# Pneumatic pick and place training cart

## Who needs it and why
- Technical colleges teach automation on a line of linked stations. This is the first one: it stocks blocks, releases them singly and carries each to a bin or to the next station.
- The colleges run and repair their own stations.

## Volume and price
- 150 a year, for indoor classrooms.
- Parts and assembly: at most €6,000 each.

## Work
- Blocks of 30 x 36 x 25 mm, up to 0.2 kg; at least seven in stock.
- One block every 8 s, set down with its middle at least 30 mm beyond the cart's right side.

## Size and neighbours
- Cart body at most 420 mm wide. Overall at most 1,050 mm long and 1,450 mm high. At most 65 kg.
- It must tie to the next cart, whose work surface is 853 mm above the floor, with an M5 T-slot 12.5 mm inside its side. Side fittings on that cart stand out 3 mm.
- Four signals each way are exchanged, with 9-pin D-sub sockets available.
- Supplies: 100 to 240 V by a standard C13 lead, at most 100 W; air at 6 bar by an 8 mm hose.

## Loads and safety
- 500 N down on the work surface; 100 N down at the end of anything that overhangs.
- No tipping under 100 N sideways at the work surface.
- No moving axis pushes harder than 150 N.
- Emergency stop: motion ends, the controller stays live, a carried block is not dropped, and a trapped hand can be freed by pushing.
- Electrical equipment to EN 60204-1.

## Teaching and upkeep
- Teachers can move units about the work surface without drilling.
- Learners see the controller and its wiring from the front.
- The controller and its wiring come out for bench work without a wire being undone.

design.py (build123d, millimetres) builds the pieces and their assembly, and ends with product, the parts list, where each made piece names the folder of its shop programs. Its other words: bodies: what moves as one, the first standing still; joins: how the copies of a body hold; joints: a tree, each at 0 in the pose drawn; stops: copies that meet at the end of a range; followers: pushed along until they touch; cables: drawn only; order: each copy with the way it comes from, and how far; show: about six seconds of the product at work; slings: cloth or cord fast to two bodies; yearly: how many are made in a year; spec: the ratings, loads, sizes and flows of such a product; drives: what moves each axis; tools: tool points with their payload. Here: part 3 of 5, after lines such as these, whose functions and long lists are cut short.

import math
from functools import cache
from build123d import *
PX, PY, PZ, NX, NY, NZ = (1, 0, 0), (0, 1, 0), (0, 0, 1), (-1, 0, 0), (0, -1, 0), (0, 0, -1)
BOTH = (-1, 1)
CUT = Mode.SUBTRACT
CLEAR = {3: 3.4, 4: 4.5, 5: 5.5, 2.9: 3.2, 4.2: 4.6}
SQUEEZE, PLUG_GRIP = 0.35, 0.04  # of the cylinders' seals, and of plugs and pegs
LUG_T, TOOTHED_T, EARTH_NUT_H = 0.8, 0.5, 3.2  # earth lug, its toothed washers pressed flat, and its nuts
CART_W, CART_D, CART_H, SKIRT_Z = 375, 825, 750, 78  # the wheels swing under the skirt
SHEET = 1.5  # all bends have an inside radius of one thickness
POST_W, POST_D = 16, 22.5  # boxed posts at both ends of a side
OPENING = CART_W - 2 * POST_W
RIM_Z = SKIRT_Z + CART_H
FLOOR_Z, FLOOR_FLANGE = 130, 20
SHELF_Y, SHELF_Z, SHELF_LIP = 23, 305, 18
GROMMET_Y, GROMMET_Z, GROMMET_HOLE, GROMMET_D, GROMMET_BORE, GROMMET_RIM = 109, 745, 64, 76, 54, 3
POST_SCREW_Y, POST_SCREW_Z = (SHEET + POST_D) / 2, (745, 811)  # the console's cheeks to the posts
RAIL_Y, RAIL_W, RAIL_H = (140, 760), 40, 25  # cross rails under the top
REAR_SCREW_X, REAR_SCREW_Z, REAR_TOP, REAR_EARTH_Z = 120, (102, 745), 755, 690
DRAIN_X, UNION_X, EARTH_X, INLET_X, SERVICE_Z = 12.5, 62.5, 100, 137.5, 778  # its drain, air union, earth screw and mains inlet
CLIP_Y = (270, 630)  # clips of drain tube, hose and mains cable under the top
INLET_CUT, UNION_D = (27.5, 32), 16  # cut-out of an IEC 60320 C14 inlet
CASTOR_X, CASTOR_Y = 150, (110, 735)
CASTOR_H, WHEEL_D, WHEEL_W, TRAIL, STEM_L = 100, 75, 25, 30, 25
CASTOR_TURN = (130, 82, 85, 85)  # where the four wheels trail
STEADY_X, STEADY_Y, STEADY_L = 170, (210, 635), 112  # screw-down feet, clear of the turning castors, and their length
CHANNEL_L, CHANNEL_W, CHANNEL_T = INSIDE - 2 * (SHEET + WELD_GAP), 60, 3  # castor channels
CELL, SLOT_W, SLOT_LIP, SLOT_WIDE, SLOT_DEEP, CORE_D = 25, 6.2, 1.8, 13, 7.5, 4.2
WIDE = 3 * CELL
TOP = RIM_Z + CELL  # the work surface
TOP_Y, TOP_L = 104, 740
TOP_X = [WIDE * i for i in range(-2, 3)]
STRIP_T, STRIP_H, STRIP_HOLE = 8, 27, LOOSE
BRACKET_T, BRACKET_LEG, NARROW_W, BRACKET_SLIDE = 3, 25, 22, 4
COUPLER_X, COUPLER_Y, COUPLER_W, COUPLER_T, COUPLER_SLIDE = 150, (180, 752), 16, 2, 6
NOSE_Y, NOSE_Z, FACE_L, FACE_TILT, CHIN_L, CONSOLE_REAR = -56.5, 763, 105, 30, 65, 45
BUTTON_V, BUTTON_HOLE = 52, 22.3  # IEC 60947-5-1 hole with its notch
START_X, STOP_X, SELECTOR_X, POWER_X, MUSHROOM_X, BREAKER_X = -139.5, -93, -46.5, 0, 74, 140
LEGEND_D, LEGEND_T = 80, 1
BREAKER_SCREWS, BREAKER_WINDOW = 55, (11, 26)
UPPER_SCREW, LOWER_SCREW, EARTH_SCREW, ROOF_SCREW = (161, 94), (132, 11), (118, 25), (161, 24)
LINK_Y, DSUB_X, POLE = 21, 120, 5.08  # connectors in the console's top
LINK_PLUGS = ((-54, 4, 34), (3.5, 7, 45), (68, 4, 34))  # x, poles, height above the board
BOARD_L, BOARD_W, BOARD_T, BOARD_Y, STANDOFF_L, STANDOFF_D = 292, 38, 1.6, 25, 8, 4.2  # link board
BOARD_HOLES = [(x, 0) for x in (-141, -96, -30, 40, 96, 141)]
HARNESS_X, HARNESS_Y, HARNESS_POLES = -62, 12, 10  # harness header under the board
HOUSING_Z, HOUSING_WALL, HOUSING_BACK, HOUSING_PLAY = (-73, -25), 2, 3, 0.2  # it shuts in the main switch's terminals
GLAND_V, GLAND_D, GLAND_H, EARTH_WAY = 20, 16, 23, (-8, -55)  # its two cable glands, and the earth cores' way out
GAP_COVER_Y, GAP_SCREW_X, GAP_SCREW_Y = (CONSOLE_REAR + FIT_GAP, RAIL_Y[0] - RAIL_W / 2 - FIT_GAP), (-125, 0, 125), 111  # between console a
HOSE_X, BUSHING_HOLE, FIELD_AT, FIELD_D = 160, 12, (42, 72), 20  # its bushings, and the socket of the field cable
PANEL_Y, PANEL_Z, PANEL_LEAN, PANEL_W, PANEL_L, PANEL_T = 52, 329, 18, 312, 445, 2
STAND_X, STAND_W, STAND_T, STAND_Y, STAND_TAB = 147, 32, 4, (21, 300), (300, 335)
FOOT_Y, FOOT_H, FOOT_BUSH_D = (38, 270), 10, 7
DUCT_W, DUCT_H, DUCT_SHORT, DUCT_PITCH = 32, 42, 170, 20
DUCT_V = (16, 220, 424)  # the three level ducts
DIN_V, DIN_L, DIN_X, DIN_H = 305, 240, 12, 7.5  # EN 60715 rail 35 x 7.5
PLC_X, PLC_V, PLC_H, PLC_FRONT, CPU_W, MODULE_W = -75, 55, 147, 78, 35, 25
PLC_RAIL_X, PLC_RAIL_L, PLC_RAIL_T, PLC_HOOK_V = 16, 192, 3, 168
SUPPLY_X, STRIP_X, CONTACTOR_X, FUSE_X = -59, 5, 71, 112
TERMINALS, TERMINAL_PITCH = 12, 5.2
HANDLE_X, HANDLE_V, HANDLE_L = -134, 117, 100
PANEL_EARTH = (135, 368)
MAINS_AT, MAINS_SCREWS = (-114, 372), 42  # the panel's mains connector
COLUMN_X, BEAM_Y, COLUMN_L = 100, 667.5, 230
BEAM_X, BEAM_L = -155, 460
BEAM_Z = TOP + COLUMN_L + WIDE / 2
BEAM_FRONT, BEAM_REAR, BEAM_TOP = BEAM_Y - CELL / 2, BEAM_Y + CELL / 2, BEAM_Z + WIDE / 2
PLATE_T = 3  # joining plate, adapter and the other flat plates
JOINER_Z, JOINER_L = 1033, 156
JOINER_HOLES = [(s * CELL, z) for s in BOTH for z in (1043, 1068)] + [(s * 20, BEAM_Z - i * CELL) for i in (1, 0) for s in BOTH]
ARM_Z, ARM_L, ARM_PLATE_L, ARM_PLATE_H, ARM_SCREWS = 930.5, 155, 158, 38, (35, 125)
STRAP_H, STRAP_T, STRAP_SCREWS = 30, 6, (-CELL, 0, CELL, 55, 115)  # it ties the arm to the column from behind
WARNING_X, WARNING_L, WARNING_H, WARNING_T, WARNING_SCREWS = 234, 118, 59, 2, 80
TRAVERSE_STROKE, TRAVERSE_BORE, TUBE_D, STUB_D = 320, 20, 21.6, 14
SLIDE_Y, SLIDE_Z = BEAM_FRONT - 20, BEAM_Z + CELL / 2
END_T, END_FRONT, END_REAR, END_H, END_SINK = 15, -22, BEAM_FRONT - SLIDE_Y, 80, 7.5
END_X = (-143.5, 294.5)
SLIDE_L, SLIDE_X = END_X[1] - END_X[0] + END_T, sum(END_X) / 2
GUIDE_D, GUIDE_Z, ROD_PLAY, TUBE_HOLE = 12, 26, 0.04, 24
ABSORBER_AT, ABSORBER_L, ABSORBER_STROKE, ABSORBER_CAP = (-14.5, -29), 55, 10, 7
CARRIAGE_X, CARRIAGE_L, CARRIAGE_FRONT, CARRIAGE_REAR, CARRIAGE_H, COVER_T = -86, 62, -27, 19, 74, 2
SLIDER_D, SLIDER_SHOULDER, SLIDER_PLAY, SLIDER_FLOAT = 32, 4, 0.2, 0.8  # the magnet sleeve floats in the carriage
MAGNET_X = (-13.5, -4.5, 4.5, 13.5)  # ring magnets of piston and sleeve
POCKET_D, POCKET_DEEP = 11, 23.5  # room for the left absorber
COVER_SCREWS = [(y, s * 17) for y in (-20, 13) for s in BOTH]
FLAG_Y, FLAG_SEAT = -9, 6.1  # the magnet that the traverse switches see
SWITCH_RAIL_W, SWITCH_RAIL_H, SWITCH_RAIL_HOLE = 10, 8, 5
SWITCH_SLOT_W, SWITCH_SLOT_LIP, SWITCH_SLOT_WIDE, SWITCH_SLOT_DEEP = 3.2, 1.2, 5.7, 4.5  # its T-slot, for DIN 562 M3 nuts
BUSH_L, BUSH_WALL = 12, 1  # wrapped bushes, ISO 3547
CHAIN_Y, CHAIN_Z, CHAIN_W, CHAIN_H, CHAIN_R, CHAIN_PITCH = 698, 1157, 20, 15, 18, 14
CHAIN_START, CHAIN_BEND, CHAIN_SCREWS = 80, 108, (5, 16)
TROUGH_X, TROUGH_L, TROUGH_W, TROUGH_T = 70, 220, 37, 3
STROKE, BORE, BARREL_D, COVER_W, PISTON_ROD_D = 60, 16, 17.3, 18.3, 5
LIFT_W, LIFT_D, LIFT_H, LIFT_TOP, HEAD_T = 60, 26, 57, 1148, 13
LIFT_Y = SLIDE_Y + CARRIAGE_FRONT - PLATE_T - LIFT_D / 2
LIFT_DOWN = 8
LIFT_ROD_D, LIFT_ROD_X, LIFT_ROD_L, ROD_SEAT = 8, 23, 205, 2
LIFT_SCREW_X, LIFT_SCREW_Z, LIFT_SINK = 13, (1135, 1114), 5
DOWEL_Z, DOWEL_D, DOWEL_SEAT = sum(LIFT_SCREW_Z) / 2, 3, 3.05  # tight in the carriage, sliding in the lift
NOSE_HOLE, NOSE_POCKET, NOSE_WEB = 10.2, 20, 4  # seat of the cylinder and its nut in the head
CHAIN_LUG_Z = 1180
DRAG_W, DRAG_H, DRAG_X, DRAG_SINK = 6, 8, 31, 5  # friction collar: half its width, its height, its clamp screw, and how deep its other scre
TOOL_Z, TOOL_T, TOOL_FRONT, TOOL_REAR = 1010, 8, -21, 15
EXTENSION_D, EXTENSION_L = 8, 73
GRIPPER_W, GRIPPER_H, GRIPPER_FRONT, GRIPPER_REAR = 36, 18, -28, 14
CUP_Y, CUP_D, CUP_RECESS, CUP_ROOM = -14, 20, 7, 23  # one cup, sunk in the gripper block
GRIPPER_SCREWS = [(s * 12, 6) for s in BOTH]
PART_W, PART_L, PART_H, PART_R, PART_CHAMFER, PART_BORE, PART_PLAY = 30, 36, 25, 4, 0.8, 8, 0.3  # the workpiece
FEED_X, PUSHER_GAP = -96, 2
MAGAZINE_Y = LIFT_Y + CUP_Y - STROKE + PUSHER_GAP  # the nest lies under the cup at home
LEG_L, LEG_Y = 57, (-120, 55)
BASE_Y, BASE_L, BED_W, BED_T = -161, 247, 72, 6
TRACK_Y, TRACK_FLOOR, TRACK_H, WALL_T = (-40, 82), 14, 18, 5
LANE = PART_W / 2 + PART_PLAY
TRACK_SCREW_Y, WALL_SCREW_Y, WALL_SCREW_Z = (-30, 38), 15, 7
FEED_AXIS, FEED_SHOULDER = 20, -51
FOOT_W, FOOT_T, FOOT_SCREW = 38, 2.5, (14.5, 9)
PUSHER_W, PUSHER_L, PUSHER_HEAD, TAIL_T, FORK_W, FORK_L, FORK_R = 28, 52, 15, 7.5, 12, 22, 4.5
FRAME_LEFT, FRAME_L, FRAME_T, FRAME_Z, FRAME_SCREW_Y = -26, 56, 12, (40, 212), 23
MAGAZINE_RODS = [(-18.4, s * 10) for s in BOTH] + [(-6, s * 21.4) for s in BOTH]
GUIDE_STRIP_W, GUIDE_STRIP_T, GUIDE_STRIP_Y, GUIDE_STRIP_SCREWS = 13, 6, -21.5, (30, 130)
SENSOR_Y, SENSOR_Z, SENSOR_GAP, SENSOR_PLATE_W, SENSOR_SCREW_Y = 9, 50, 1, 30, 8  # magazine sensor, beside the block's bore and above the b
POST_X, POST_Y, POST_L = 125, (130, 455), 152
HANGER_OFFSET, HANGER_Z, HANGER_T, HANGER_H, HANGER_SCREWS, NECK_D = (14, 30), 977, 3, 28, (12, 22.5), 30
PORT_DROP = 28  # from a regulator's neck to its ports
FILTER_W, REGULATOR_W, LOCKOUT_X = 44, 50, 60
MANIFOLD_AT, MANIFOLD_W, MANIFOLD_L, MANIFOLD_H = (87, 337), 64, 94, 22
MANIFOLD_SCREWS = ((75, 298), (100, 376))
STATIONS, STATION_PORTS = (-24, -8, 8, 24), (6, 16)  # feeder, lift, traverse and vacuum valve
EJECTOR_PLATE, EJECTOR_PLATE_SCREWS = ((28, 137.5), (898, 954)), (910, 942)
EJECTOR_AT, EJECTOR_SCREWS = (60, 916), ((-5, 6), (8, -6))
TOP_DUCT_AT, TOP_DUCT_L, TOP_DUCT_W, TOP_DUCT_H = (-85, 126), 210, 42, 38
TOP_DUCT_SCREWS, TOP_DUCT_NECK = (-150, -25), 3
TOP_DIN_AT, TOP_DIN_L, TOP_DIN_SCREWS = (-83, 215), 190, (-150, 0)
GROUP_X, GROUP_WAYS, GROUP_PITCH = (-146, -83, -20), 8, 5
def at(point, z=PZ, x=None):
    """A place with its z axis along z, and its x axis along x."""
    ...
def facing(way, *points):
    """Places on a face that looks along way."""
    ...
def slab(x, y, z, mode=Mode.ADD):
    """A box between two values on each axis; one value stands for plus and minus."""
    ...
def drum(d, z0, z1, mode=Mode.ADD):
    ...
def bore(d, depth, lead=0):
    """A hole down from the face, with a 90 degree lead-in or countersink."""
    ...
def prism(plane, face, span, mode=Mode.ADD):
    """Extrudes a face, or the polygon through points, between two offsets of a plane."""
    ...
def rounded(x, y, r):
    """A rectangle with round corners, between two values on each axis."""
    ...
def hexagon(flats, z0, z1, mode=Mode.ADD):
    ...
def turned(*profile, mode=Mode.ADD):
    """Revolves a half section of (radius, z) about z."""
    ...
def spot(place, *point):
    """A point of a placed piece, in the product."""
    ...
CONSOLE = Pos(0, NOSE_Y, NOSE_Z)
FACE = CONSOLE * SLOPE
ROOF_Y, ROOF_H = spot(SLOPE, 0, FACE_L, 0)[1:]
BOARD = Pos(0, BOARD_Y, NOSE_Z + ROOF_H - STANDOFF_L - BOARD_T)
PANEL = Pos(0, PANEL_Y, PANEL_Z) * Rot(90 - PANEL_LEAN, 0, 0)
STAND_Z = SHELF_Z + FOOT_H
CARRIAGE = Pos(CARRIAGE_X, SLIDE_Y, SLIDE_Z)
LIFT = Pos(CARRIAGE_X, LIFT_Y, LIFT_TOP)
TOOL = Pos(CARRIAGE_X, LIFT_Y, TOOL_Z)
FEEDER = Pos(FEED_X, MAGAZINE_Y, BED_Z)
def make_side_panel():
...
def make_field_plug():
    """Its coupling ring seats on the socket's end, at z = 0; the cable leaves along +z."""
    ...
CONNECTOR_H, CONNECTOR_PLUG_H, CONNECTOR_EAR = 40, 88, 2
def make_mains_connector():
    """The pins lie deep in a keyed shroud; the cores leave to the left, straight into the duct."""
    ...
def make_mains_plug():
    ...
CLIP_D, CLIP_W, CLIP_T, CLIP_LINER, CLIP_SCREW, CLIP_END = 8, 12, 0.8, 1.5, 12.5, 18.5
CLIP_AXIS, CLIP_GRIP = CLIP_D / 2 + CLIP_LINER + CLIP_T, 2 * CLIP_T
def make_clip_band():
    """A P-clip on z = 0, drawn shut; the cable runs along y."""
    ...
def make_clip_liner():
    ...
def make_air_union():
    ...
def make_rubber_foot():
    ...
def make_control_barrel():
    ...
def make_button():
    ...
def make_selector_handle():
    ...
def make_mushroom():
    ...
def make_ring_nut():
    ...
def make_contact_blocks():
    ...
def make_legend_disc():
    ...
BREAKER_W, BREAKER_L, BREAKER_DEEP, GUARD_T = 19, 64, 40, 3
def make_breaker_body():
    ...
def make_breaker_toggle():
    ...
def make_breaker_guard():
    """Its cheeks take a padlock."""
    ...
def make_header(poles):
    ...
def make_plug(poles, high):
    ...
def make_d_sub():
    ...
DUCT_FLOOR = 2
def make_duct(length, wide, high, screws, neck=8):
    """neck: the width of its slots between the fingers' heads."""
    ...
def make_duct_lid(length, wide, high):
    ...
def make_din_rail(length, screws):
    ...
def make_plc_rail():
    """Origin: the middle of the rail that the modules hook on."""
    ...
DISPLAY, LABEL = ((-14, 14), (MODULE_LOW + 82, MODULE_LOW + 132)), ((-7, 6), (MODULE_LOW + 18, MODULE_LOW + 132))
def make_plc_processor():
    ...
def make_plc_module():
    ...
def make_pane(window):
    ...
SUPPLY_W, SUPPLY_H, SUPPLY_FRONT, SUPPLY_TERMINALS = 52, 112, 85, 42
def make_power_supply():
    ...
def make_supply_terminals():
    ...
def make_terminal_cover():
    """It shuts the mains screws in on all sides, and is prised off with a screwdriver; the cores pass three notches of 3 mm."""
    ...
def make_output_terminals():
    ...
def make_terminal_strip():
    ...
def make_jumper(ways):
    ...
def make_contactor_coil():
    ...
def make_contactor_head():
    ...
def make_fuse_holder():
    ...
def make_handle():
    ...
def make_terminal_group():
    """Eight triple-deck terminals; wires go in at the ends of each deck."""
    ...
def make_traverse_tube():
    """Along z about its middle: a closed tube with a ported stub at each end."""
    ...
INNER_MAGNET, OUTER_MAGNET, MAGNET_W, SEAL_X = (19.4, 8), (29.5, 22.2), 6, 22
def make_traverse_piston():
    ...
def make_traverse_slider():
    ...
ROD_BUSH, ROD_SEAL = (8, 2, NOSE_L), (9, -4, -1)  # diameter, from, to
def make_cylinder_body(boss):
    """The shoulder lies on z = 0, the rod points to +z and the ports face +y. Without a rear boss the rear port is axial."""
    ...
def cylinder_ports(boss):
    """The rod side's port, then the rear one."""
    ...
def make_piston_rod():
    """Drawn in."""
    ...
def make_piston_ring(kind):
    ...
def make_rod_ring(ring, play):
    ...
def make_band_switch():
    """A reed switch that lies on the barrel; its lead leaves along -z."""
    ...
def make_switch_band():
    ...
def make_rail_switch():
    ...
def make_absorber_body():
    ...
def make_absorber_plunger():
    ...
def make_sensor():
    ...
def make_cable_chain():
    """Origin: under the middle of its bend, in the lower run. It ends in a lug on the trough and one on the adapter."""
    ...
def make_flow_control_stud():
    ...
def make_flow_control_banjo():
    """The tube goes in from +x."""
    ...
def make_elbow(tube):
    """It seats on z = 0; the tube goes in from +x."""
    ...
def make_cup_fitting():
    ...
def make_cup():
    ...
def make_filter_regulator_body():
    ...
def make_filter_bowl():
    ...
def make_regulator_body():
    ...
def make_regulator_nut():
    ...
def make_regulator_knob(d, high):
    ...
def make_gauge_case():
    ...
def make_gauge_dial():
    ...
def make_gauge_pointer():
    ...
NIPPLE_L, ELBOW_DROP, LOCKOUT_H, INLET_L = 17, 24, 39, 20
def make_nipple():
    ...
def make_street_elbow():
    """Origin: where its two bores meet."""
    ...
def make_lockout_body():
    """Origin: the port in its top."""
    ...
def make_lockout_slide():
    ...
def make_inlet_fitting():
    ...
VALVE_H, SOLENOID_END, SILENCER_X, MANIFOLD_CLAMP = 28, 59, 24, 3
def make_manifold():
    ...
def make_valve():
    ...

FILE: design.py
def make_solenoid():
    """Its two pilot coils lie at one end, with the plug on the outside."""
    with BuildPart() as solenoid:
        prism(Plane.XZ, rounded((MANIFOLD_W / 2, SOLENOID_END), (-14, VALVE_H + 1), 2), 7.5)
        with facing(PX, *[(SOLENOID_END, 0, z) for z in (20, -5)]):
            drum(5, 0, 1.5)  # hand overrides
        slab((SOLENOID_END, SOLENOID_END + 3), 5, (2, 13))
    return solenoid.part


def make_blanking_plug():
    """For a push-in fitting whose mouth lies at z = 0."""
    r = 3.1 + PLUG_GRIP / 2  # its stem is drawn out to the socket, in which a collet grips it
    with BuildPart() as plug:
        turned((0, -13), (2.5, -13), (r, -12), (r, 6), (4, 6), (4, 12), (0, 12))
    return plug.part


EJECTOR_SIZE, EJECTOR_PORT, FILTER_X, FILTER_L = (22, 11, 16), 15, -15, 26


def make_ejector():
    """On the plate at z = 0: air comes in at the top, leaves by the silencer, and draws through the filter below."""
    half, high, deep = EJECTOR_SIZE
    with BuildPart() as ejector:
        slab(half, high, (0, deep))
        with facing(PY, (EJECTOR_PORT, high, deep / 2)):
            drum(10, 0, 4)
            drum(6.2, -6, 4, CUT)
            bore(2, high)
        with facing(NX, (-half, 0, deep / 2)):
            drum(10, 0, 8)
        with facing(PX, (EJECTOR_PORT, 0, deep / 2)):
            bore(1.5, half + EJECTOR_PORT - 2)  # nozzle and diffuser
        for way, point in ((NY, (FILTER_X, -high, deep / 2)), (PZ, (FILTER_X, 3, deep))):
            with facing(way, point):
                bore(5, 5)
                bore(2.5, high)
        with Locations(*[(x, y, deep) for x, y in EJECTOR_SCREWS]):
            bore(CLEAR[3], deep)
    return ejector.part


def make_vacuum_filter():
    with BuildPart() as case:
        turned((1.2, -4), (2.5, -4), (2.5, 0), (6.5, 0), (6.5, FILTER_L - 8), (4, FILTER_L - 6), (4, FILTER_L), (2.1, FILTER_L), (2.1, FILTER_L - 9), (1.2, FILTER_L - 9))
    return case.part


VACUUM_SWITCH_L = 24


def make_vacuum_switch():
    with BuildPart() as switch:
        drum(5, -4, 0)
        hexagon(10, 0, 4)
        drum(14, 4, VACUUM_SWITCH_L)
        chamfer(switch.edges().group_by(Axis.Z)[-1], 1)
    return switch.part


# ---------------------------------------------------------------- Where the pieces stand

HALF_TURN = Rot(0, 0, 180)
SIDES = [Pos(0, CART_D / 2, SKIRT_Z) * turn * Pos(CART_W / 2, 0, 0) for turn in (Location(), HALF_TURN)]
CHANNELS = [Pos(0, y, CASTOR_H) for y in CASTOR_Y]
STEMS = [channel * Pos(s * CASTOR_X, 0, 0) for channel in CHANNELS for s in BOTH]
CASTORS = [stem * Rot(0, 0, turn) for stem, turn in zip(STEMS, CASTOR_TURN)]
FOOT_CHANNELS = [Pos(0, y, CASTOR_H) for y in STEADY_Y]
FOOT_STEMS = [channel * Pos(s * STEADY_X, 0, 0) for channel in FOOT_CHANNELS for s in BOTH]
GROMMETS = [at((s * CART_W / 2, y, GROMMET_Z), (s, 0, 0)) for s in BOTH for y in (GROMMET_Y, CART_D - GROMMET_Y)]
SERVICE = Pos(0, CART_D - SHEET, RIM_Z)
INLET, UNION, DRAIN = (SERVICE * at((x, 0, SERVICE_Z - RIM_Z), PY, NX) for x in (INLET_X, UNION_X, DRAIN_X))
CLIPS = [at((x, y, RIM_Z), NZ, PX) for x in (INLET_X, UNION_X, DRAIN_X) for y in CLIP_Y]
FIELD_SOCKET = Pos(*FIELD_AT, RIM_Z)
FIELD_PLUG = FIELD_SOCKET * at((0, 0, -FIELD_THREAD), NZ)

BEAM = at((BEAM_X, BEAM_Y, BEAM_Z), PX, PZ)
ARM = at((COLUMN_X + WIDE / 2, BEAM_Y, ARM_Z), PX)
STRAP = at((COLUMN_X, BEAM_REAR + STRAP_T, ARM_Z), NY, PX)
POSTS = [Pos(POST_X, y, TOP) for y in POST_Y]
BASE = FEEDER * at((0, BASE_Y, -BED_T - CELL / 2), PY, PX)
LEGS = [Pos(FEED_X, MAGAZINE_Y + y, TOP) for y in LEG_Y]
COLUMN_BRACKETS = [Pos(COLUMN_X, BEAM_FRONT, TOP), Pos(COLUMN_X, BEAM_REAR, TOP) * HALF_TURN]
LEG_BRACKETS = [leg * Pos(0, -CELL / 2, 0) for leg in LEGS]
POST_BRACKETS = [post * Rot(0, 0, turn) * Pos(0, -CELL / 2, 0) for post in POSTS for turn in (180, 90)]  # behind each post, and at its right
ARM_BRACKET = at((COLUMN_X + WIDE / 2, BEAM_Y, ARM_Z - CELL / 2), NZ, NY)
WIDE_CAPS = [bar * end for bar, length in ((BEAM, BEAM_L), (BASE, BASE_L)) for end in (Rot(180, 0, 0), Pos(0, 0, length))]
SQUARE_CAPS = [ARM * Pos(0, 0, ARM_L), *[post * Pos(0, 0, POST_L) for post in POSTS]]
COUPLERS = [at((COUPLER_X, y, TOP), PZ, PY) for y in COUPLER_Y]

BUTTONS = [FACE * Pos(x, BUTTON_V, 0) for x in (START_X, STOP_X, POWER_X)]
SELECTOR, LEGEND, BREAKER = (FACE * Pos(x, BUTTON_V, 0) for x in (SELECTOR_X, MUSHROOM_X, BREAKER_X))
MUSHROOM = LEGEND * Pos(0, 0, LEGEND_T)
LINKS = [BOARD * Pos(x, LINK_Y - BOARD_Y, BOARD_T) for x, _, _ in LINK_PLUGS]
HARNESS = BOARD * at((HARNESS_X, HARNESS_Y, 0), NZ, PX)
HARNESS_H = 30
GLANDS = [BREAKER * at((0, s * GLAND_V, HOUSING_Z[0]), NZ, PY) for s in BOTH]  # to the PLC panel, and from the inlet

STANDS = [Pos(s * STAND_X, STAND_Y[0], STAND_Z) for s in BOTH]
FEET = [Pos(s * STAND_X, y, SHELF_Z) for s in BOTH for y in FOOT_Y]
LEVEL_DUCTS = [PANEL * Pos(0, v, 0) for v in DUCT_V]
SIDE_DUCTS = [PANEL * Pos(x, v, 0) * Rot(0, 0, 90) for x, v in UPRIGHT_DUCTS]
PROCESSOR = PANEL * Pos(PLC_X + CPU_W / 2, PLC_HOOK_V, PLC_RAIL_T)
MODULES = [PANEL * Pos(PLC_X + CPU_W + MODULE_W * (i + 0.5), PLC_HOOK_V, PLC_RAIL_T) for i in range(3)]
SUPPLY, TERMINAL_STRIP, CONTACTOR, FUSES = (PANEL * Pos(x, DIN_V, 0) for x in (SUPPLY_X, STRIP_X, CONTACTOR_X, FUSE_X))
SUPPLY_BLOCKS = [SUPPLY * Pos(0, s * SUPPLY_TERMINALS, SUPPLY_FRONT) for s in BOTH]
CONNECTOR = PANEL * Pos(*MAINS_AT)
JUMPERS = [TERMINAL_STRIP * Pos((way - (TERMINALS - 1) / 2) * TERMINAL_PITCH, 0, 0) for way in (2, 7, 10.5)]  # 24 V, its return, earth
# Earth screws in service plate, PLC panel, console and rear panel: the head's side of the sheet, and its thickness
EARTHS = [(SERVICE * at((EARTH_X, 0, SERVICE_Z - RIM_Z), PY, NZ), SHEET), (PANEL * at((*PANEL_EARTH, -PANEL_T), NZ, PY), PANEL_T), (FACE * at((*EARTH_SCREW, 0), PZ, PY), SHEET),
          (at((EARTH_X, CART_D, REAR_EARTH_Z), PY, NZ), SHEET)]
# On each bare pad: a toothed washer and a nut, which make the screw a fixed stud; then the lug, a second washer and its own nut
PADS = [head * at((0, 0, -t), NZ, PX) for head, t in EARTHS]
LUGS = [pad * Pos(0, 0, TOOTHED_T + EARTH_NUT_H) for pad in PADS]
EARTH_WASHERS = PADS + [lug * Pos(0, 0, LUG_T) for lug in LUGS]

TUBE = at((SLIDE_X, SLIDE_Y, SLIDE_Z), PX)
SLIDER = CARRIAGE * at(((SLIDER_SHOULDER - COVER_T) / 2, 0, 0), PX)
END_PLATES = [Pos(x, SLIDE_Y, SLIDE_Z) for x in END_X]
COVER = CARRIAGE * at((CARRIAGE_L / 2 - COVER_T, 0, 0), PX, PY)
CARRIAGE_BUSHES = [CARRIAGE * at((x, 0, s * GUIDE_Z), way) for x, way in ((-CARRIAGE_L / 2, NX), (CARRIAGE_L / 2 - COVER_T, PX)) for s in BOTH]
STOP_FACES = (FEED_X - CARRIAGE_L / 2, FEED_X + TRAVERSE_STROKE + CARRIAGE_L / 2)  # where the carriage lands
BRAKING = ABSORBER_STROKE - 0.5
ABSORBER_NOSES = (STOP_FACES[0] + POCKET_DEEP, STOP_FACES[1])
ABSORBERS = [Pos(x, SLIDE_Y + ABSORBER_AT[0], SLIDE_Z + ABSORBER_AT[1]) * at((s * (ABSORBER_STROKE + ABSORBER_CAP - BRAKING), 0, 0), (-s, 0, 0)) for x, s in zip(ABSORBER_NOSES, BOTH)]
COLLARS = [plate * at((-s * END_T / 2, *ABSORBER_AT), (-s, 0, 0)) for plate, s in zip(END_PLATES, BOTH)]
COLLAR_L = [abs(face - x) - END_T / 2 for face, x in zip(STOP_FACES, END_X)]
ABSORBER_NUTS = [plate * at((s * END_T / 2, *ABSORBER_AT), (s, 0, 0)) for plate, s in zip(END_PLATES, BOTH)]
SWITCH_RAIL = Pos(SLIDE_X, SLIDE_Y + SWITCH_RAIL_Y, SLIDE_Z + END_H / 2)
RAIL_SWITCHES = [SWITCH_RAIL * at((x, SWITCH_RAIL_W / 2, SWITCH_RAIL_H / 2), PY, PX) for x in SWITCH_X]
CHAIN = Pos(CHAIN_BEND, CHAIN_Y, CHAIN_Z)

LIFT_CYLINDER = LIFT * at((0, 0, HEAD_T), NZ, PX)
FEED_CYLINDER = FEEDER * at((0, FEED_SHOULDER, FEED_AXIS), PY, NX)
CYLINDERS = (LIFT_CYLINDER, FEED_CYLINDER)
PISTONS = (LIFT_CYLINDER * Pos(0, 0, STROKE - LIFT_DOWN), FEED_CYLINDER)
BAND_Z = (-82.5, -25.5)  # over the piston's magnet at each end
BAND_SWITCHES = [cylinder * Pos(0, 0, z) * Rot(0, 0, turn) for cylinder, turn in zip(CYLINDERS, (70, 90)) for z in BAND_Z]
LIFT_BUSHES = [LIFT * at((s * LIFT_ROD_X, 0, z), way) for z, way in ((0, PZ), (-LIFT_H, NZ)) for s in BOTH]
DRAG = LIFT * Pos(0, 0, -LIFT_H)
DRAG_NUT = DRAG * at((DRAG_X, DRAG_W, -DRAG_H / 2), NY)
CUP = TOOL * Pos(0, CUP_Y, CUP_RECESS - GRIPPER_H)
TOOL_ELBOW = TOOL * Pos(0, CUP_Y, TOOL_T) * Rot(0, 0, -25)
CYLINDER_FOOTS = [FEEDER * Pos(0, y, 0) * Rot(0, 0, 90 + 90 * way) for y, way in CYLINDER_FEET]
NOSE_NUTS = [foot * at((0, FOOT_T, FEED_AXIS), PY) for foot in CYLINDER_FOOTS] + [LIFT_CYLINDER * Pos(0, 0, NOSE_WEB)]
PUSHER = FEEDER * Pos(0, -PART_L / 2 - PUSHER_GAP, FEED_AXIS)
WALL = FEEDER * at((LANE, 0, 0), PX, PY)
SENSOR_PLATE = FEEDER * at((-WIDE / 2, SENSOR_Y, -BED_T - CELL / 2), NX, NY)
SENSOR = FEEDER * at((-PART_W / 2 - SENSOR_GAP, SENSOR_Y, SENSOR_Z - BED_T - CELL / 2), PX)
SENSOR_NUTS = [SENSOR_PLATE * at((0, SENSOR_Z, z), way) for z, way in ((0, NZ), (PLATE_T, PZ))]
# Flow controls: both ends of the traverse, then rod side and rear of lift and feeder
FLOW_CONTROLS = [at((SLIDE_X + s * SLIDE_L / 2, SLIDE_Y, SLIDE_Z), (s, 0, 0), way) for s, way in zip(BOTH, (PY, PZ))]
FLOW_CONTROLS += [LIFT_CYLINDER * port * Rot(0, 0, turn) for port, turn in zip(cylinder_ports(False), (180, 0))]
FLOW_CONTROLS += [FEED_CYLINDER * port * Rot(0, 0, -90) for port in cylinder_ports(True)]

HANGERS = [Pos(POST_X - HANGER_OFFSET[0], y - CELL / 2 - HANGER_OFFSET[1], HANGER_Z) for y in POST_Y]
FILTER, REGULATOR = (hanger * Pos(0, 0, -PORT_DROP) for hanger in HANGERS)
FILTER_ELBOW = FILTER * at((-FILTER_W / 2, 0, 0), NX, NZ)
REGULATOR_ELBOWS = [REGULATOR * at((REGULATOR_W / 2, 0, 0), PX, NZ), REGULATOR * at((-REGULATOR_W / 2, 0, 0), NX, PY)]
GAUGE = REGULATOR * at((0, 1 - REGULATOR_W / 2, 0), NY, PX)
LOCKOUT = FILTER * Pos(LOCKOUT_X, 0, -ELBOW_DROP)
AIR_INLET = LOCKOUT * at((0, 0, -LOCKOUT_H), NZ)
EJECTOR = at((EJECTOR_AT[0], POST_Y[1] + CELL / 2, EJECTOR_AT[1]), NY, PX)
VACUUM_FILTER = EJECTOR * at((FILTER_X, -EJECTOR_SIZE[1], EJECTOR_SIZE[2] / 2), NY)
VACUUM_SWITCH = EJECTOR * Pos(FILTER_X, 3, EJECTOR_SIZE[2])
MANIFOLD = Pos(*MANIFOLD_AT, TOP)
VALVES = [MANIFOLD * Pos(0, y, MANIFOLD_H) for y in STATIONS]
SPARE_PORT = MANIFOLD * at((-MANIFOLD_W / 2 - 3, STATIONS[-1], STATION_PORTS[0]), NX)
GROUPS = [Pos(x, TOP_DIN_AT[1], TOP) for x in GROUP_X]
TOP_DUCT = Pos(*TOP_DUCT_AT, TOP)


def on_top(t, *points):
    """Screws through a plate into slots of the work surface."""
    return [at((x, y, TOP + t), PZ, PY) for x, y in points]


def bracket_foot(brackets, holes, shift=0):
    return [b * at((x + shift, -BRACKET_HOLE, BRACKET_T), PZ, PY) for b in brackets for x in holes]


def bracket_upright(brackets, holes):
    return [b * at((x, -BRACKET_T, BRACKET_HOLE), NY, PZ) for b in brackets for x in holes]


SCREWS = {"Slot screw": ("button", 5, 8), "Long slot screw": ("button", 5, 12), "Strip screw": ("button", 5, 16), "Cap screw M5x40": ("cap", 5, 40),
          "Lift screw, thread lock": ("cap", 4, 30), "Gripper screw, thread lock": ("cap", 4, 20), "Head screw, thread lock": ("cap", 3, 16),
          "Tool screw, thread lock": ("button", 4, 12), "Foot screw, thread lock": ("button", 4, 8), "Cover screw, thread lock": ("button", 3, 8),
          "Chain screw, thread lock": ("button", 3, 6), "Cap screw M4x16": ("cap", 4, 16), "Cap screw M4x12": ("cap", 4, 12),
          "Button screw M4x16": ("button", 4, 16), "Button screw M4x12": ("button", 4, 12), "Button screw M4x8": ("button", 4, 8),
          "Cap screw M3x40": ("cap", 3, 40), "Cap screw M3x20": ("cap", 3, 20), "Button screw M3x10": ("button", 3, 10), "Button screw M3x8": ("button", 3, 8),
          "Sunk screw M3x12": ("sunk", 3, 12), "Sheet screw": ("tapping", 4.2, 9.5), "Small sheet screw": ("tapping", 2.9, 6.5)}
ROW, PAIR = (-CELL, 0, CELL), (-CELL, CELL)
JOINER_SCREWS = [at((COLUMN_X + x, BEAM_REAR + PLATE_T, z), PY, PZ if z < TOP + COLUMN_L else PX) for x, z in JOINER_HOLES]
CHAIN_END = CARRIAGE_X - CARRIAGE_L / 2

# What is fixed: its screw, their places and, where they go into hammer nuts, the thickness that they clamp; x then runs along the slot
FIXINGS = {
    "top front": ("Slot screw", [at((x, RAIL_Y[0], RIM_Z - SHEET), NZ, PY) for x in TOP_X], SHEET),
    "top rear": ("Slot screw", [at((x, RAIL_Y[1], RIM_Z - SHEET), NZ, PY) for x in TOP_X], SHEET),
    "gap cover": ("Slot screw", [at((x, GAP_SCREW_Y, RIM_Z - SHEET), NZ, PY) for x in GAP_SCREW_X], SHEET),
    "column foot": ("Slot screw", bracket_foot(COLUMN_BRACKETS, ROW), BRACKET_T),
    "column": ("Slot screw", bracket_upright(COLUMN_BRACKETS, ROW), BRACKET_T),
    "joining plate": ("Slot screw", JOINER_SCREWS[:-2], PLATE_T),
    "trough": ("Long slot screw", [p * Pos(0, 0, TROUGH_T) for p in JOINER_SCREWS[-2:]], PLATE_T + TROUGH_T),
    "warning plate": ("Slot screw", [at((WARNING_X + s * WARNING_SCREWS / 2, BEAM_Y, BEAM_TOP + WARNING_T), PZ, PX) for s in BOTH], WARNING_T),
    "arm bracket": ("Slot screw", bracket_foot([ARM_BRACKET], [0]), BRACKET_T),
    "arm": ("Slot screw", bracket_upright([ARM_BRACKET], [0]), BRACKET_T),
    "strap": ("Long slot screw", [at((COLUMN_X + x, BEAM_REAR + STRAP_T, ARM_Z), PY, PZ) for x in STRAP_SCREWS[:3]], STRAP_T),
    "arm strap": ("Long slot screw", [at((COLUMN_X + x, BEAM_REAR + STRAP_T, ARM_Z), PY, PX) for x in STRAP_SCREWS[3:]], STRAP_T),
    "arm plate": ("Slot screw", [at((COLUMN_X + WIDE / 2 + x, BEAM_FRONT - PLATE_T, ARM_Z), NY, PX) for x in ARM_SCREWS], PLATE_T),
    "leg foot": ("Slot screw", bracket_foot(LEG_BRACKETS, PAIR, -BRACKET_SLIDE), BRACKET_T),
    "leg": ("Slot screw", bracket_upright(LEG_BRACKETS, PAIR), BRACKET_T),
    "sensor plate": ("Slot screw", [SENSOR_PLATE * Pos(s * SENSOR_SCREW_Y, 0, PLATE_T) for s in BOTH], PLATE_T),
    "post foot": ("Slot screw", on_top(BRACKET_T, *[spot(b, 0, -BRACKET_HOLE, 0)[:2] for b in POST_BRACKETS]), BRACKET_T),
    "post": ("Slot screw", bracket_upright(POST_BRACKETS, [0]), BRACKET_T),

    "hanger": ("Slot screw", [h * at((HANGER_OFFSET[0], HANGER_OFFSET[1] - HANGER_T, z), NY, PZ) for h in HANGERS for z in HANGER_SCREWS], HANGER_T),
    "ejector plate": ("Slot screw", [at((POST_X, POST_Y[1] + CELL / 2 + PLATE_T, z), PY, PZ) for z in EJECTOR_PLATE_SCREWS], PLATE_T),
    "manifold": ("Slot screw", on_top(MANIFOLD_CLAMP, *MANIFOLD_SCREWS), MANIFOLD_CLAMP),
    "top rail": ("Slot screw", on_top(1, *[(x, TOP_DIN_AT[1]) for x in TOP_DIN_SCREWS]), 1),
    "top duct": ("Slot screw", on_top(DUCT_FLOOR, *[(x, TOP_DUCT_AT[1]) for x in TOP_DUCT_SCREWS]), DUCT_FLOOR),
    "clips": ("Slot screw", [clip * at((CLIP_SCREW, 0, CLIP_GRIP), PZ, PY) for clip in CLIPS], CLIP_GRIP),
    "coupler": ("Thumb screw", on_top(COUPLER_T, *[(COUPLER_X, y) for y in COUPLER_Y]), COUPLER_T),
    "slide": ("Cap screw M5x40", [p * at((0, END_FRONT + END_SINK, s * CELL / 2), NY, PX) for p in END_PLATES for s in BOTH], END_REAR - END_FRONT - END_SINK),
    "front strip": ("Strip screw", [at((x, TOP_Y - STRIP_T, TOP - CELL / 2), NY) for x in TOP_X], None),
    "rear panel": ("Sheet screw", [at((s * REAR_SCREW_X, CART_D, z), PY) for s in BOTH for z in REAR_SCREW_Z], None),
    "cheeks": ("Sheet screw", [at((s * (OPENING / 2 - SHEET), POST_SCREW_Y, z), (-s, 0, 0)) for s in BOTH for z in POST_SCREW_Z], None),
    "console nose": ("Sheet screw", [FACE * Pos(s * LOWER_SCREW[0], LOWER_SCREW[1], 0) for s in BOTH], None),
    "console brow": ("Small sheet screw", [p for s in BOTH for p in (FACE * Pos(s * UPPER_SCREW[0], UPPER_SCREW[1], 0), Pos(s * ROOF_SCREW[0], ROOF_SCREW[1], NOSE_Z + ROOF_H))], None),
    "board": ("Button screw M3x8", [BOARD * at((x, y, 0), NZ) for x, y in BOARD_HOLES], None),
    "breaker": ("Button screw M3x10", [BREAKER * Pos(0, s * BREAKER_SCREWS / 2, GUARD_T) for s in BOTH], None),
    "switch housing": ("Cap screw M3x40", [BREAKER * at((0, 0, HOUSING_Z[0]), NZ)], None),
    "cart earth": ("Button screw M4x12", [EARTHS[0][0]], None),
    "panel earth": ("Button screw M4x12", [EARTHS[1][0]], None),
    "console earth": ("Button screw M4x12", [EARTHS[2][0]], None),
    "rear earth": ("Button screw M4x12", [EARTHS[3][0]], None),
    "ducts": ("Sheet screw", [PANEL * Pos(x, v, DUCT_FLOOR) for x, v in DUCT_SCREWS], None),
    "device rails": ("Sheet screw", [PANEL * Pos(x, v, 1) for x, v in DIN_SCREWS] + [PANEL * Pos(x, v, PLC_RAIL_T) for x, v in PLC_RAIL_SCREWS], None),
    "mains connector": ("Sheet screw", [PANEL * Pos(x, v, CONNECTOR_EAR) for x, v in CONNECTOR_SCREWS], None),
    "handle": ("Button screw M4x8", [PANEL * at((HANDLE_X, HANDLE_V + s * HANDLE_L / 2, -PANEL_T), NZ) for s in BOTH], None),
    "stands": ("Button screw M4x16", [foot * at((0, 0, -SHEET), NZ) for foot in FEET], None),
    "cover": ("Cover screw, thread lock", [COVER * Pos(y, z, COVER_T) for y, z in COVER_SCREWS], None),
    "rods": ("Set screw, thread lock", [p * at((0, d / 2 + 8, z), PY) for p in END_PLATES for z, d in ((-GUIDE_Z, GUIDE_D - ROD_PLAY), (0, STUB_D - 0.05), (GUIDE_Z, GUIDE_D - ROD_PLAY))], None),
    "switch rail": ("Cap screw M4x16", [SWITCH_RAIL * Pos(x - SLIDE_X, 0, SWITCH_RAIL_H) for x in END_X], None),
    "rail switches": ("Button screw M3x10", [p * Pos(0, 0, 6) for p in RAIL_SWITCHES], None),
    "lift": ("Lift screw, thread lock", [at((CARRIAGE_X + s * LIFT_SCREW_X, LIFT_Y - LIFT_D / 2 + LIFT_SINK, z), NY) for s in BOTH for z in LIFT_SCREW_Z], None),
    "lift head": ("Head screw, thread lock", [LIFT * Pos(s * LIFT_SCREW_X, 0, HEAD_T - HEAD_SINK) for s in BOTH], None),
    "friction collar": ("Cover screw, thread lock", [DRAG * at((LIFT_SCREW_X, 0, DRAG_SINK - DRAG_H), NZ)], None),
    "friction clamp": ("Head screw, thread lock", [DRAG * at((DRAG_X, -DRAG_W, -DRAG_H / 2), NY)], None),
    "tool plate": ("Tool screw, thread lock", [TOOL * at((x, 0, TOOL_SINK), NZ) for x in (-LIFT_ROD_X, 0, LIFT_ROD_X)], None),
    "gripper": ("Gripper screw, thread lock", [TOOL * at((x, y, GRIPPER_SINK - GRIPPER_H), NZ) for x, y in GRIPPER_SCREWS], None),
    "chain foot": ("Chain screw, thread lock", [Pos(CHAIN_START + x, CHAIN_Y + CHAIN_W / 2 + 5, CHAIN_Z - CHAIN_H / 2 + 3) for x in CHAIN_SCREWS], None),
    "chain head": ("Chain screw, thread lock", [at((CHAIN_END + x, CHAIN_Y - CHAIN_W / 2 + 2.5, CHAIN_LUG_Z), PY) for x in CHAIN_SCREWS], None),
    "feeder": ("Cap screw M5x40", [FEEDER * Pos(x, y + BASE_Y, 0) for x, y in BASE_HOLES], None),
    "cylinder feet": ("Foot screw, thread lock", [FEEDER * Pos(x, y, FOOT_T) for x, y in FOOT_SCREWS], None),
    "track": ("Cap screw M4x16", [FEEDER * Pos(0, y, TRACK_FLOOR - TRACK_SINK) for y in TRACK_SCREW_Y], None),
    "magazine": ("Cap screw M4x12", [WALL * Pos(y, z, WALL_T) for y, z in WALL_HOLES[:2]], None),
    "frames": ("Cap screw M4x12", [WALL * Pos(y, z, WALL_T) for y, z in WALL_HOLES[2:]], None),
    "guide strip": ("Sunk screw M3x12", [WALL * Pos(y, z, WALL_T) for y, z in WALL_SUNK], None),
    "ejector": ("Cap screw M3x20", [EJECTOR * Pos(x, y, EJECTOR_SIZE[2]) for x, y in EJECTOR_SCREWS], None),
}
FASTENERS = {}  # piece: (what it fixes, place) of each copy
for use, (screw, row, grip) in FIXINGS.items():
    FASTENERS.setdefault(screw, []).extend((use, place) for place in row)
    if grip:
        FASTENERS.setdefault("Hammer nut", []).extend((use, place * Pos(0, 0, -grip - SLOT_LIP)) for place in row)


def each(places, piece):
    return [place * piece for place in places]


def screws(name, piece=None):
    return each([place for _, place in FASTENERS[name]], piece or make_screw(*SCREWS[name]))


if __name__ == "__main__":
    button, plug, header = make_button(), make_plug(*LINK_PLUGS[0][1:]), make_header(LINK_PLUGS[0][1])
    fork, wheel, barrel, head = make_castor_fork(), make_castor_wheel(), make_control_barrel(), make_castor_head()
    assembly = Compound(children=[
        *each(SIDES, make_side_panel()),  # Side panel
        *each([side * Pos(-POST_W, s * (CART_D / 2 - POST_SCREW_Y), 0) for side in SIDES for s in BOTH], make_post_channel()),  # Post channel
        Pos(0, CART_D / 2, FLOOR_Z) * make_floor_pan(),  # Floor pan-1
        Pos(0, CART_D / 2, SHELF_Z) * make_shelf(),  # Shelf-1
        *each([Pos(0, y, RIM_Z) for y in RAIL_Y], make_top_rail()),  # Top rail
        *each(CHANNELS, make_castor_channel()),  # Castor channel
        *each(FOOT_CHANNELS, make_foot_channel()),  # Foot channel
        *each([stem * Pos(0, 0, CHANNEL_T) for stem in STEMS + FOOT_STEMS], make_weld_nut()),  # Weld nut
        *each(CASTORS, head),  # Castor head
        *each(CASTORS, fork),  # Castor fork
        *each(CASTORS, wheel),  # Castor wheel
        *each(CASTORS[:2], make_castor_brake()),  # Castor brake
        *each([stem * Pos(0, 0, -CASTOR_H) for stem in FOOT_STEMS], make_levelling_foot()),  # Levelling foot
        *each(GROMMETS, make_grommet()),  # Grommet
        SERVICE * make_service_plate(),  # Service plate-1
        Pos(0, CART_D, SKIRT_Z) * make_rear_panel(),  # Rear panel-1
        INLET * make_mains_inlet(),  # Mains inlet-1
        INLET * make_inlet_boot(),  # Inlet boot-1
        *each(CLIPS, make_clip_band()),  # Clip band
        *each(CLIPS, make_clip_liner()),  # Clip liner
        *each([UNION, DRAIN], make_air_union()),  # Air union
        *each([union * at((0, 0, -SHEET), NZ) for union in (UNION, DRAIN)], make_nut(UNION_D, 19, 5)),  # Union nut
        *each(LUGS, make_ring_terminal()),  # Earth lug
        *each(EARTH_WASHERS, make_sleeve(8, 4.3, TOOTHED_T)),  # Earth washer
        *each([washer * Pos(0, 0, TOOTHED_T) * Rot(0, 0, 30) for washer in EARTH_WASHERS], make_nut(4, 7, EARTH_NUT_H)),  # Earth nut
        Pos(0, 0, RIM_Z) * make_gap_cover(),  # Gap cover-1
        *each([Pos(x, y, RIM_Z) for x, y in BUSHING_AT], make_bushing()),  # Hose bushing
        FIELD_SOCKET * make_field_socket(),  # Field socket-1
        FIELD_SOCKET * at((0, 0, -SHEET), NZ) * make_nut(FIELD_D, 24, 3),  # Field socket nut-1
        FIELD_PLUG * make_field_plug(),  # Field plug-1

        *each([at((x, TOP_Y, TOP - CELL / 2), PY, PX) for x in TOP_X], make_top_profile()),  # Top profile
        Pos(0, TOP_Y, TOP - CELL / 2) * make_front_strip(),  # Front strip-1
        *each(COUPLERS, make_coupler_link()),  # Coupler link
        Pos(COLUMN_X, BEAM_Y, TOP) * make_column(),  # Column-1
        BEAM * make_beam(),  # Beam-1
        at((COLUMN_X, BEAM_REAR + PLATE_T, JOINER_Z), NY, PX) * make_joining_plate(),  # Joining plate-1
        Pos(TROUGH_X, BEAM_REAR + PLATE_T, CHAIN_Z - CHAIN_H / 2) * make_chain_trough(),  # Chain trough-1
        Pos(WARNING_X, BEAM_FRONT + 1, BEAM_TOP) * make_warning_plate(),  # Warning plate-1
        ARM * make_side_arm(),  # Side arm-1
        at((COLUMN_X + WIDE / 2, BEAM_FRONT, ARM_Z), NY, PX) * make_arm_plate(),  # Arm plate-1
        STRAP * make_arm_strap(),  # Arm strap-1
        *each(POSTS, make_post()),  # Post
        *each(COLUMN_BRACKETS + LEG_BRACKETS, make_wide_bracket()),  # Wide bracket
        *each([ARM_BRACKET, *POST_BRACKETS], make_narrow_bracket()),  # Narrow bracket
        *each(WIDE_CAPS, make_end_cap(3)),  # Wide end cap
        *each(SQUARE_CAPS, make_end_cap(1)),  # Square end cap

        CONSOLE * make_console_shell(),  # Console shell-1
        CONSOLE * Pos(OPENING / 2, 0, 0) * make_right_cheek(),  # Right cheek-1
        CONSOLE * Pos(-OPENING / 2, 0, 0) * make_left_cheek(),  # Left cheek-1
        *each(BUTTONS, barrel),  # Push button body
        BUTTONS[0] * button,  # Start button-1
        BUTTONS[1] * button,  # Stop button-1
        BUTTONS[2] * button,  # Power button-1
        SELECTOR * barrel,  # Selector body-1
        SELECTOR * make_selector_handle(),  # Selector handle-1
        LEGEND * make_legend_disc(),  # Legend disc-1
        MUSHROOM * barrel,  # Emergency stop body-1
        MUSHROOM * make_mushroom(),  # Emergency stop head-1
        *each([p * Pos(0, 0, -SHEET - 5) for p in (*BUTTONS, SELECTOR, LEGEND)], make_ring_nut()),  # Ring nut
        *each([*BUTTONS, SELECTOR, MUSHROOM], make_contact_blocks()),  # Contact block
        BREAKER * make_breaker_body(),  # Main switch body-1
        BREAKER * make_breaker_toggle(),  # Main switch toggle-1
        BREAKER * make_breaker_guard(),  # Switch guard-1
        BREAKER * make_switch_housing(),  # Switch housing-1
        *each(GLANDS, make_gland()),  # Cable gland
        *each([gland * at((0, 0, -HOUSING_BACK), NZ, PX) for gland in GLANDS], make_nut(GLAND_D, 19, 4)),  # Gland nut
        *each([BOARD * at((x, y, BOARD_T + STANDOFF_L), NZ) for x, y in BOARD_HOLES], make_sleeve(STANDOFF_D, 3, STANDOFF_L)),  # Standoff
        BOARD * make_link_board(),  # Link board-1
        *each(LINKS[::2], header),  # Four-pole header
        *each(LINKS[::2], plug),  # Four-pole plug
        LINKS[1] * make_header(LINK_PLUGS[1][1]),  # Seven-pole header-1
        LINKS[1] * make_plug(*LINK_PLUGS[1][1:]),  # Seven-pole plug-1
        HARNESS * make_header(HARNESS_POLES),  # Harness header-1
        HARNESS * make_plug(HARNESS_POLES, HARNESS_H),  # Harness plug-1
        *each([BOARD * Pos(s * DSUB_X, LINK_Y - BOARD_Y, BOARD_T) for s in BOTH], make_d_sub()),  # D-sub socket

        PANEL * make_plc_panel(),  # PLC panel-1
        *each(STANDS, make_panel_stand()),  # Panel stand
        *each(FEET, make_rubber_foot()),  # Rubber foot
        *each(FEET, make_sleeve(FOOT_BUSH_D, 4.3, FOOT_H)),  # Foot bush
        PANEL * Pos(HANDLE_X, HANDLE_V, 0) * make_handle(),  # Panel handle-1
        *each(LEVEL_DUCTS, make_duct(PANEL_W, DUCT_W, DUCT_H, [s * LEVEL_SCREW for s in BOTH])),  # Level duct
        *each(LEVEL_DUCTS, make_duct_lid(PANEL_W, DUCT_W, DUCT_H)),  # Level duct lid
        *each(SIDE_DUCTS, make_duct(DUCT_SHORT, DUCT_W, DUCT_H, [s * UPRIGHT_SCREW for s in BOTH])),  # Upright duct
        *each(SIDE_DUCTS, make_duct_lid(DUCT_SHORT, DUCT_W, DUCT_H)),  # Upright duct lid
        PANEL * Pos(DIN_X, DIN_V, 0) * make_din_rail(DIN_L, [x - DIN_X for x, _ in DIN_SCREWS]),  # Panel DIN rail-1
        PANEL * Pos(PLC_RAIL_X, PLC_HOOK_V, 0) * make_plc_rail(),  # PLC rail-1
        PROCESSOR * make_plc_processor(),  # PLC processor-1
        PROCESSOR * make_pane(DISPLAY),  # PLC display-1
        *each(MODULES, make_plc_module()),  # PLC module
        *each(MODULES, make_pane(LABEL)),  # Module label
        SUPPLY * make_power_supply(),  # Power supply-1
        SUPPLY_BLOCKS[0] * make_supply_terminals(),  # Supply terminals-1
        SUPPLY_BLOCKS[0] * make_terminal_cover(),  # Terminal cover-1
        SUPPLY_BLOCKS[1] * make_output_terminals(),  # Output terminals-1
        CONNECTOR * make_mains_connector(),  # Mains connector-1
        CONNECTOR * make_mains_plug(),  # Mains plug-1
        TERMINAL_STRIP * make_terminal_strip(),  # Terminal strip-1
        *each(JUMPERS[:2], make_jumper(5)),  # Five-way jumper
        JUMPERS[2] * make_jumper(2),  # Two-way jumper-1
        CONTACTOR * make_contactor_coil(),  # Contactor coil-1
        CONTACTOR * make_contactor_head(),  # Contactor head-1
        FUSES * make_fuse_holder(),  # Fuse holder-1

        *each(END_PLATES, make_end_plate()),  # End plate
        *each([TUBE * Pos(0, s * GUIDE_Z, -SLIDE_L / 2) for s in BOTH], make_traverse_guide_rod()),  # Traverse guide rod
        TUBE * make_traverse_tube(),  # Traverse cylinder tube-1
        SLIDER * make_traverse_piston(),  # Traverse piston-1
        *each([SLIDER * Pos(0, 0, z - MAGNET_W / 2) for z in MAGNET_X], make_sleeve(*INNER_MAGNET, MAGNET_W)),  # Inner coupling magnet
        *each([SLIDER * Pos(0, 0, s * SEAL_X - 1.5) for s in BOTH], make_sleeve(TRAVERSE_BORE + 2 * SQUEEZE, 15, 3)),  # Traverse piston seal
        SLIDER * make_traverse_slider(),  # Traverse slider-1
        *each([SLIDER * Pos(0, 0, z - MAGNET_W / 2) for z in MAGNET_X], make_sleeve(*OUTER_MAGNET, MAGNET_W)),  # Outer coupling magnet
        CARRIAGE * make_carriage(),  # Carriage-1
        COVER * make_carriage_cover(),  # Carriage cover-1
        *each([p * Pos(0, 0, -BUSH_L) for p in CARRIAGE_BUSHES], make_bush(GUIDE_D)),  # Carriage bush
        CARRIAGE * Pos(0, FLAG_Y, CARRIAGE_H / 2 - 3) * make_sleeve(6, 0, 3),  # Switch magnet-1
        *each(ABSORBERS, make_absorber_body()),  # Shock absorber body
        *each(ABSORBERS, make_absorber_plunger()),  # Shock absorber plunger
        COLLARS[0] * make_sleeve(14, 10, COLLAR_L[0]),  # Short stop collar-1
        COLLARS[1] * make_sleeve(14, 10, COLLAR_L[1]),  # Long stop collar-1
        *each(ABSORBER_NUTS + NOSE_NUTS, make_nut(10, 14, 4)),  # Nose nut
        SWITCH_RAIL * make_switch_rail(),  # Switch rail-1
        *each(RAIL_SWITCHES, make_rail_switch()),  # Traverse reed switch
        *each([switch * Pos(0, 0, -SWITCH_SLOT_LIP) for switch in RAIL_SWITCHES] + [DRAG_NUT], make_square_nut()),  # Square nut
        CHAIN * make_cable_chain(),  # Cable chain-1

        CARRIAGE * make_lift_adapter(),  # Lift adapter-1
        *each([at((CARRIAGE_X + s * LIFT_SCREW_X, SLIDE_Y + CARRIAGE_FRONT + 5, DOWEL_Z), NY) for s in BOTH], make_dowel()),  # Dowel
        LIFT * make_lift_block(),  # Lift block-1
        *each([p * Pos(0, 0, -BUSH_L) for p in LIFT_BUSHES], make_bush(LIFT_ROD_D)),  # Lift bush
        LIFT * make_lift_head(),  # Lift head-1
        DRAG * make_friction_collar(),  # Friction collar-1
        LIFT_CYLINDER * make_cylinder_body(False),  # Lift cylinder barrel-1
        FEED_CYLINDER * make_cylinder_body(True),  # Feeder cylinder barrel-1
        PISTONS[0] * make_piston_rod(),  # Lift piston rod-1
        PISTONS[1] * make_piston_rod(),  # Feeder piston rod-1
        PISTONS[0] * make_piston_ring("seal"),  # Lift piston seal-1
        PISTONS[1] * make_piston_ring("seal"),  # Feeder piston seal-1
        PISTONS[0] * make_piston_ring("magnet"),  # Lift piston magnet-1
        PISTONS[1] * make_piston_ring("magnet"),  # Feeder piston magnet-1
        PISTONS[0] * make_piston_ring("band"),  # Lift wear band-1
        PISTONS[1] * make_piston_ring("band"),  # Feeder wear band-1
        LIFT_CYLINDER * make_rod_ring(ROD_BUSH, 0.05),  # Lift rod bush-1
        FEED_CYLINDER * make_rod_ring(ROD_BUSH, 0.05),  # Feeder rod bush-1
        LIFT_CYLINDER * make_rod_ring(ROD_SEAL, -2 * SQUEEZE),  # Lift rod seal-1
        FEED_CYLINDER * make_rod_ring(ROD_SEAL, -2 * SQUEEZE),  # Feeder rod seal-1
        *each(BAND_SWITCHES, make_band_switch()),  # Cylinder reed switch
        *each(BAND_SWITCHES, make_switch_band()),  # Switch band
        *each([TOOL * Pos(0, 0, TOOL_T + EXTENSION_L), PUSHER * at((0, -PUSHER_HEAD, 0), NY)], make_nut(PISTON_ROD_D, 8, 2.5)),  # Rod lock nut
        TOOL * Pos(0, 0, TOOL_T) * make_rod_extension(),  # Rod extension-1
        *each([TOOL * Pos(s * LIFT_ROD_X, 0, TOOL_T - ROD_SEAT) for s in BOTH], make_lift_guide_rod()),  # Lift guide rod
        TOOL * make_tool_plate(),  # Tool plate-1
        TOOL * make_gripper_block(),  # Gripper block-1
        TOOL * Pos(0, CUP_Y, -SEAL_DEEP / 2) * make_o_ring(),  # O-ring-1
        CUP * make_cup_fitting(),  # Suction cup fitting-1
        CUP * make_cup(),  # Suction cup-1
        TOOL_ELBOW * make_elbow(4),  # Tool elbow-1

        *each(FLOW_CONTROLS, make_flow_control_stud()),  # Flow control stud
        *each(FLOW_CONTROLS, make_flow_control_banjo()),  # Flow control banjo

        *each([leg * at((0, 0, LEG_L), NZ, PX) for leg in LEGS], make_feeder_leg()),  # Feeder leg
        BASE * make_feeder_base(),  # Feeder base-1
        FEEDER * Pos(0, 0, -BED_T) * make_feeder_bed(),  # Feeder bed-1
        *each(CYLINDER_FOOTS, make_cylinder_foot()),  # Cylinder foot
        FEEDER * make_track(),  # Track-1
        PUSHER * make_pusher(),  # Pusher-1
        WALL * make_magazine_wall(),  # Magazine wall-1
        *each([FEEDER * Pos(0, 0, FRAME_Z[0]), FEEDER * at((0, 0, FRAME_Z[1] + FRAME_T), NZ)], make_magazine_frame()),  # Magazine frame
        *each([FEEDER * Pos(x, y, FRAME_Z[0] + FRAME_T) for x, y in MAGAZINE_RODS], make_magazine_rod()),  # Magazine rod
        FEEDER * Pos(LANE, GUIDE_STRIP_Y, FRAME_Z[0] + FRAME_T) * make_guide_strip(),  # Guide strip-1
        SENSOR_PLATE * make_sensor_plate(),  # Sensor plate-1
        SENSOR * make_sensor(),  # Magazine sensor-1
        *each(SENSOR_NUTS, make_nut(8, 13, 4)),  # Sensor nut
        FEEDER * Pos(0, 0, TRACK_FLOOR) * make_workpiece(),  # Workpiece-1

        *each(HANGERS, make_regulator_hanger()),  # Regulator hanger
        FILTER * make_filter_regulator_body(),  # Filter regulator body-1
        FILTER * make_filter_bowl(),  # Filter bowl-1
        FILTER * make_regulator_knob(29, 31),  # Filter regulator knob-1
        REGULATOR * make_regulator_body(),  # Regulator body-1
        REGULATOR * make_regulator_knob(34, 22),  # Regulator knob-1
        *each([FILTER, REGULATOR], make_regulator_nut()),  # Regulator nut
        GAUGE * make_gauge_case(),  # Gauge case-1
        GAUGE * make_gauge_dial(),  # Gauge dial-1
        GAUGE * make_gauge_pointer(),  # Gauge pointer-1
        FILTER * at((FILTER_W / 2, 0, 0), PX) * make_nipple(),  # Nipple-1
        FILTER * Pos(LOCKOUT_X, 0, 0) * make_street_elbow(),  # Street elbow-1
        LOCKOUT * make_lockout_body(),  # Lock-out valve body-1
        LOCKOUT * make_lockout_slide(),  # Lock-out valve slide-1
        AIR_INLET * make_inlet_fitting(),  # Inlet fitting-1
        FILTER_ELBOW * make_elbow(8),  # Supply elbow-1
        *each(REGULATOR_ELBOWS, make_elbow(6)),  # Regulator elbow
        MANIFOLD * make_manifold(),  # Valve manifold-1
        *each(VALVES, make_valve()),  # Valve
        *each(VALVES, make_solenoid()),  # Double solenoid
        SPARE_PORT * make_blanking_plug(),  # Blanking plug-1
        EJECTOR * Pos(0, 0, -PLATE_T) * make_ejector_plate(),  # Ejector plate-1
        EJECTOR * make_ejector(),  # Vacuum ejector-1
        VACUUM_FILTER * make_vacuum_filter(),  # Vacuum filter-1
        VACUUM_SWITCH * make_vacuum_switch(),  # Vacuum switch-1
        Pos(*TOP_DIN_AT, TOP) * make_din_rail(TOP_DIN_L, [x - TOP_DIN_AT[0] for x in TOP_DIN_SCREWS]),  # Top DIN rail-1
        *each(GROUPS, make_terminal_group()),  # Terminal group
        TOP_DUCT * make_duct(TOP_DUCT_L, TOP_DUCT_W, TOP_DUCT_H, [x - TOP_DUCT_AT[0] for x in TOP_DUCT_SCREWS], TOP_DUCT_NECK),  # Top duct-1
        TOP_DUCT * make_duct_lid(TOP_DUCT_L, TOP_DUCT_W, TOP_DUCT_H),  # Top duct lid-1

        *screws("Hammer nut", make_slot_nut()),  # Hammer nut
        *screws("Thumb screw", make_thumb_screw()),  # Thumb screw
        *screws("Set screw, thread lock", make_set_screw()),  # Set screw, thread lock
        *screws("Slot screw"),  # Slot screw
        *screws("Long slot screw"),  # Long slot screw
        *screws("Strip screw"),  # Strip screw
        *screws("Cap screw M5x40"),  # Cap screw M5x40
        *screws("Lift screw, thread lock"),  # Lift screw, thread lock
        *screws("Gripper screw, thread lock"),  # Gripper screw, thread lock
        *screws("Head screw, thread lock"),  # Head screw, thread lock
        *screws("Tool screw, thread lock"),  # Tool screw, thread lock
        *screws("Foot screw, thread lock"),  # Foot screw, thread lock
        *screws("Cover screw, thread lock"),  # Cover screw, thread lock
        *screws("Chain screw, thread lock"),  # Chain screw, thread lock
        *screws("Cap screw M4x16"),  # Cap screw M4x16
        *screws("Cap screw M4x12"),  # Cap screw M4x12
        *screws("Button screw M4x16"),  # Button screw M4x16
        *screws("Button screw M4x12"),  # Button screw M4x12
        *screws("Button screw M4x8"),  # Button screw M4x8
        *screws("Cap screw M3x40"),  # Cap screw M3x40
        *screws("Cap screw M3x20"),  # Cap screw M3x20
        *screws("Button screw M3x10"),  # Button screw M3x10
        *screws("Button screw M3x8"),  # Button screw M3x8
        *screws("Sunk screw M3x12"),  # Sunk screw M3x12
        *screws("Sheet screw"),  # Sheet screw
        *screws("Small sheet screw"),  # Small sheet screw
    ])
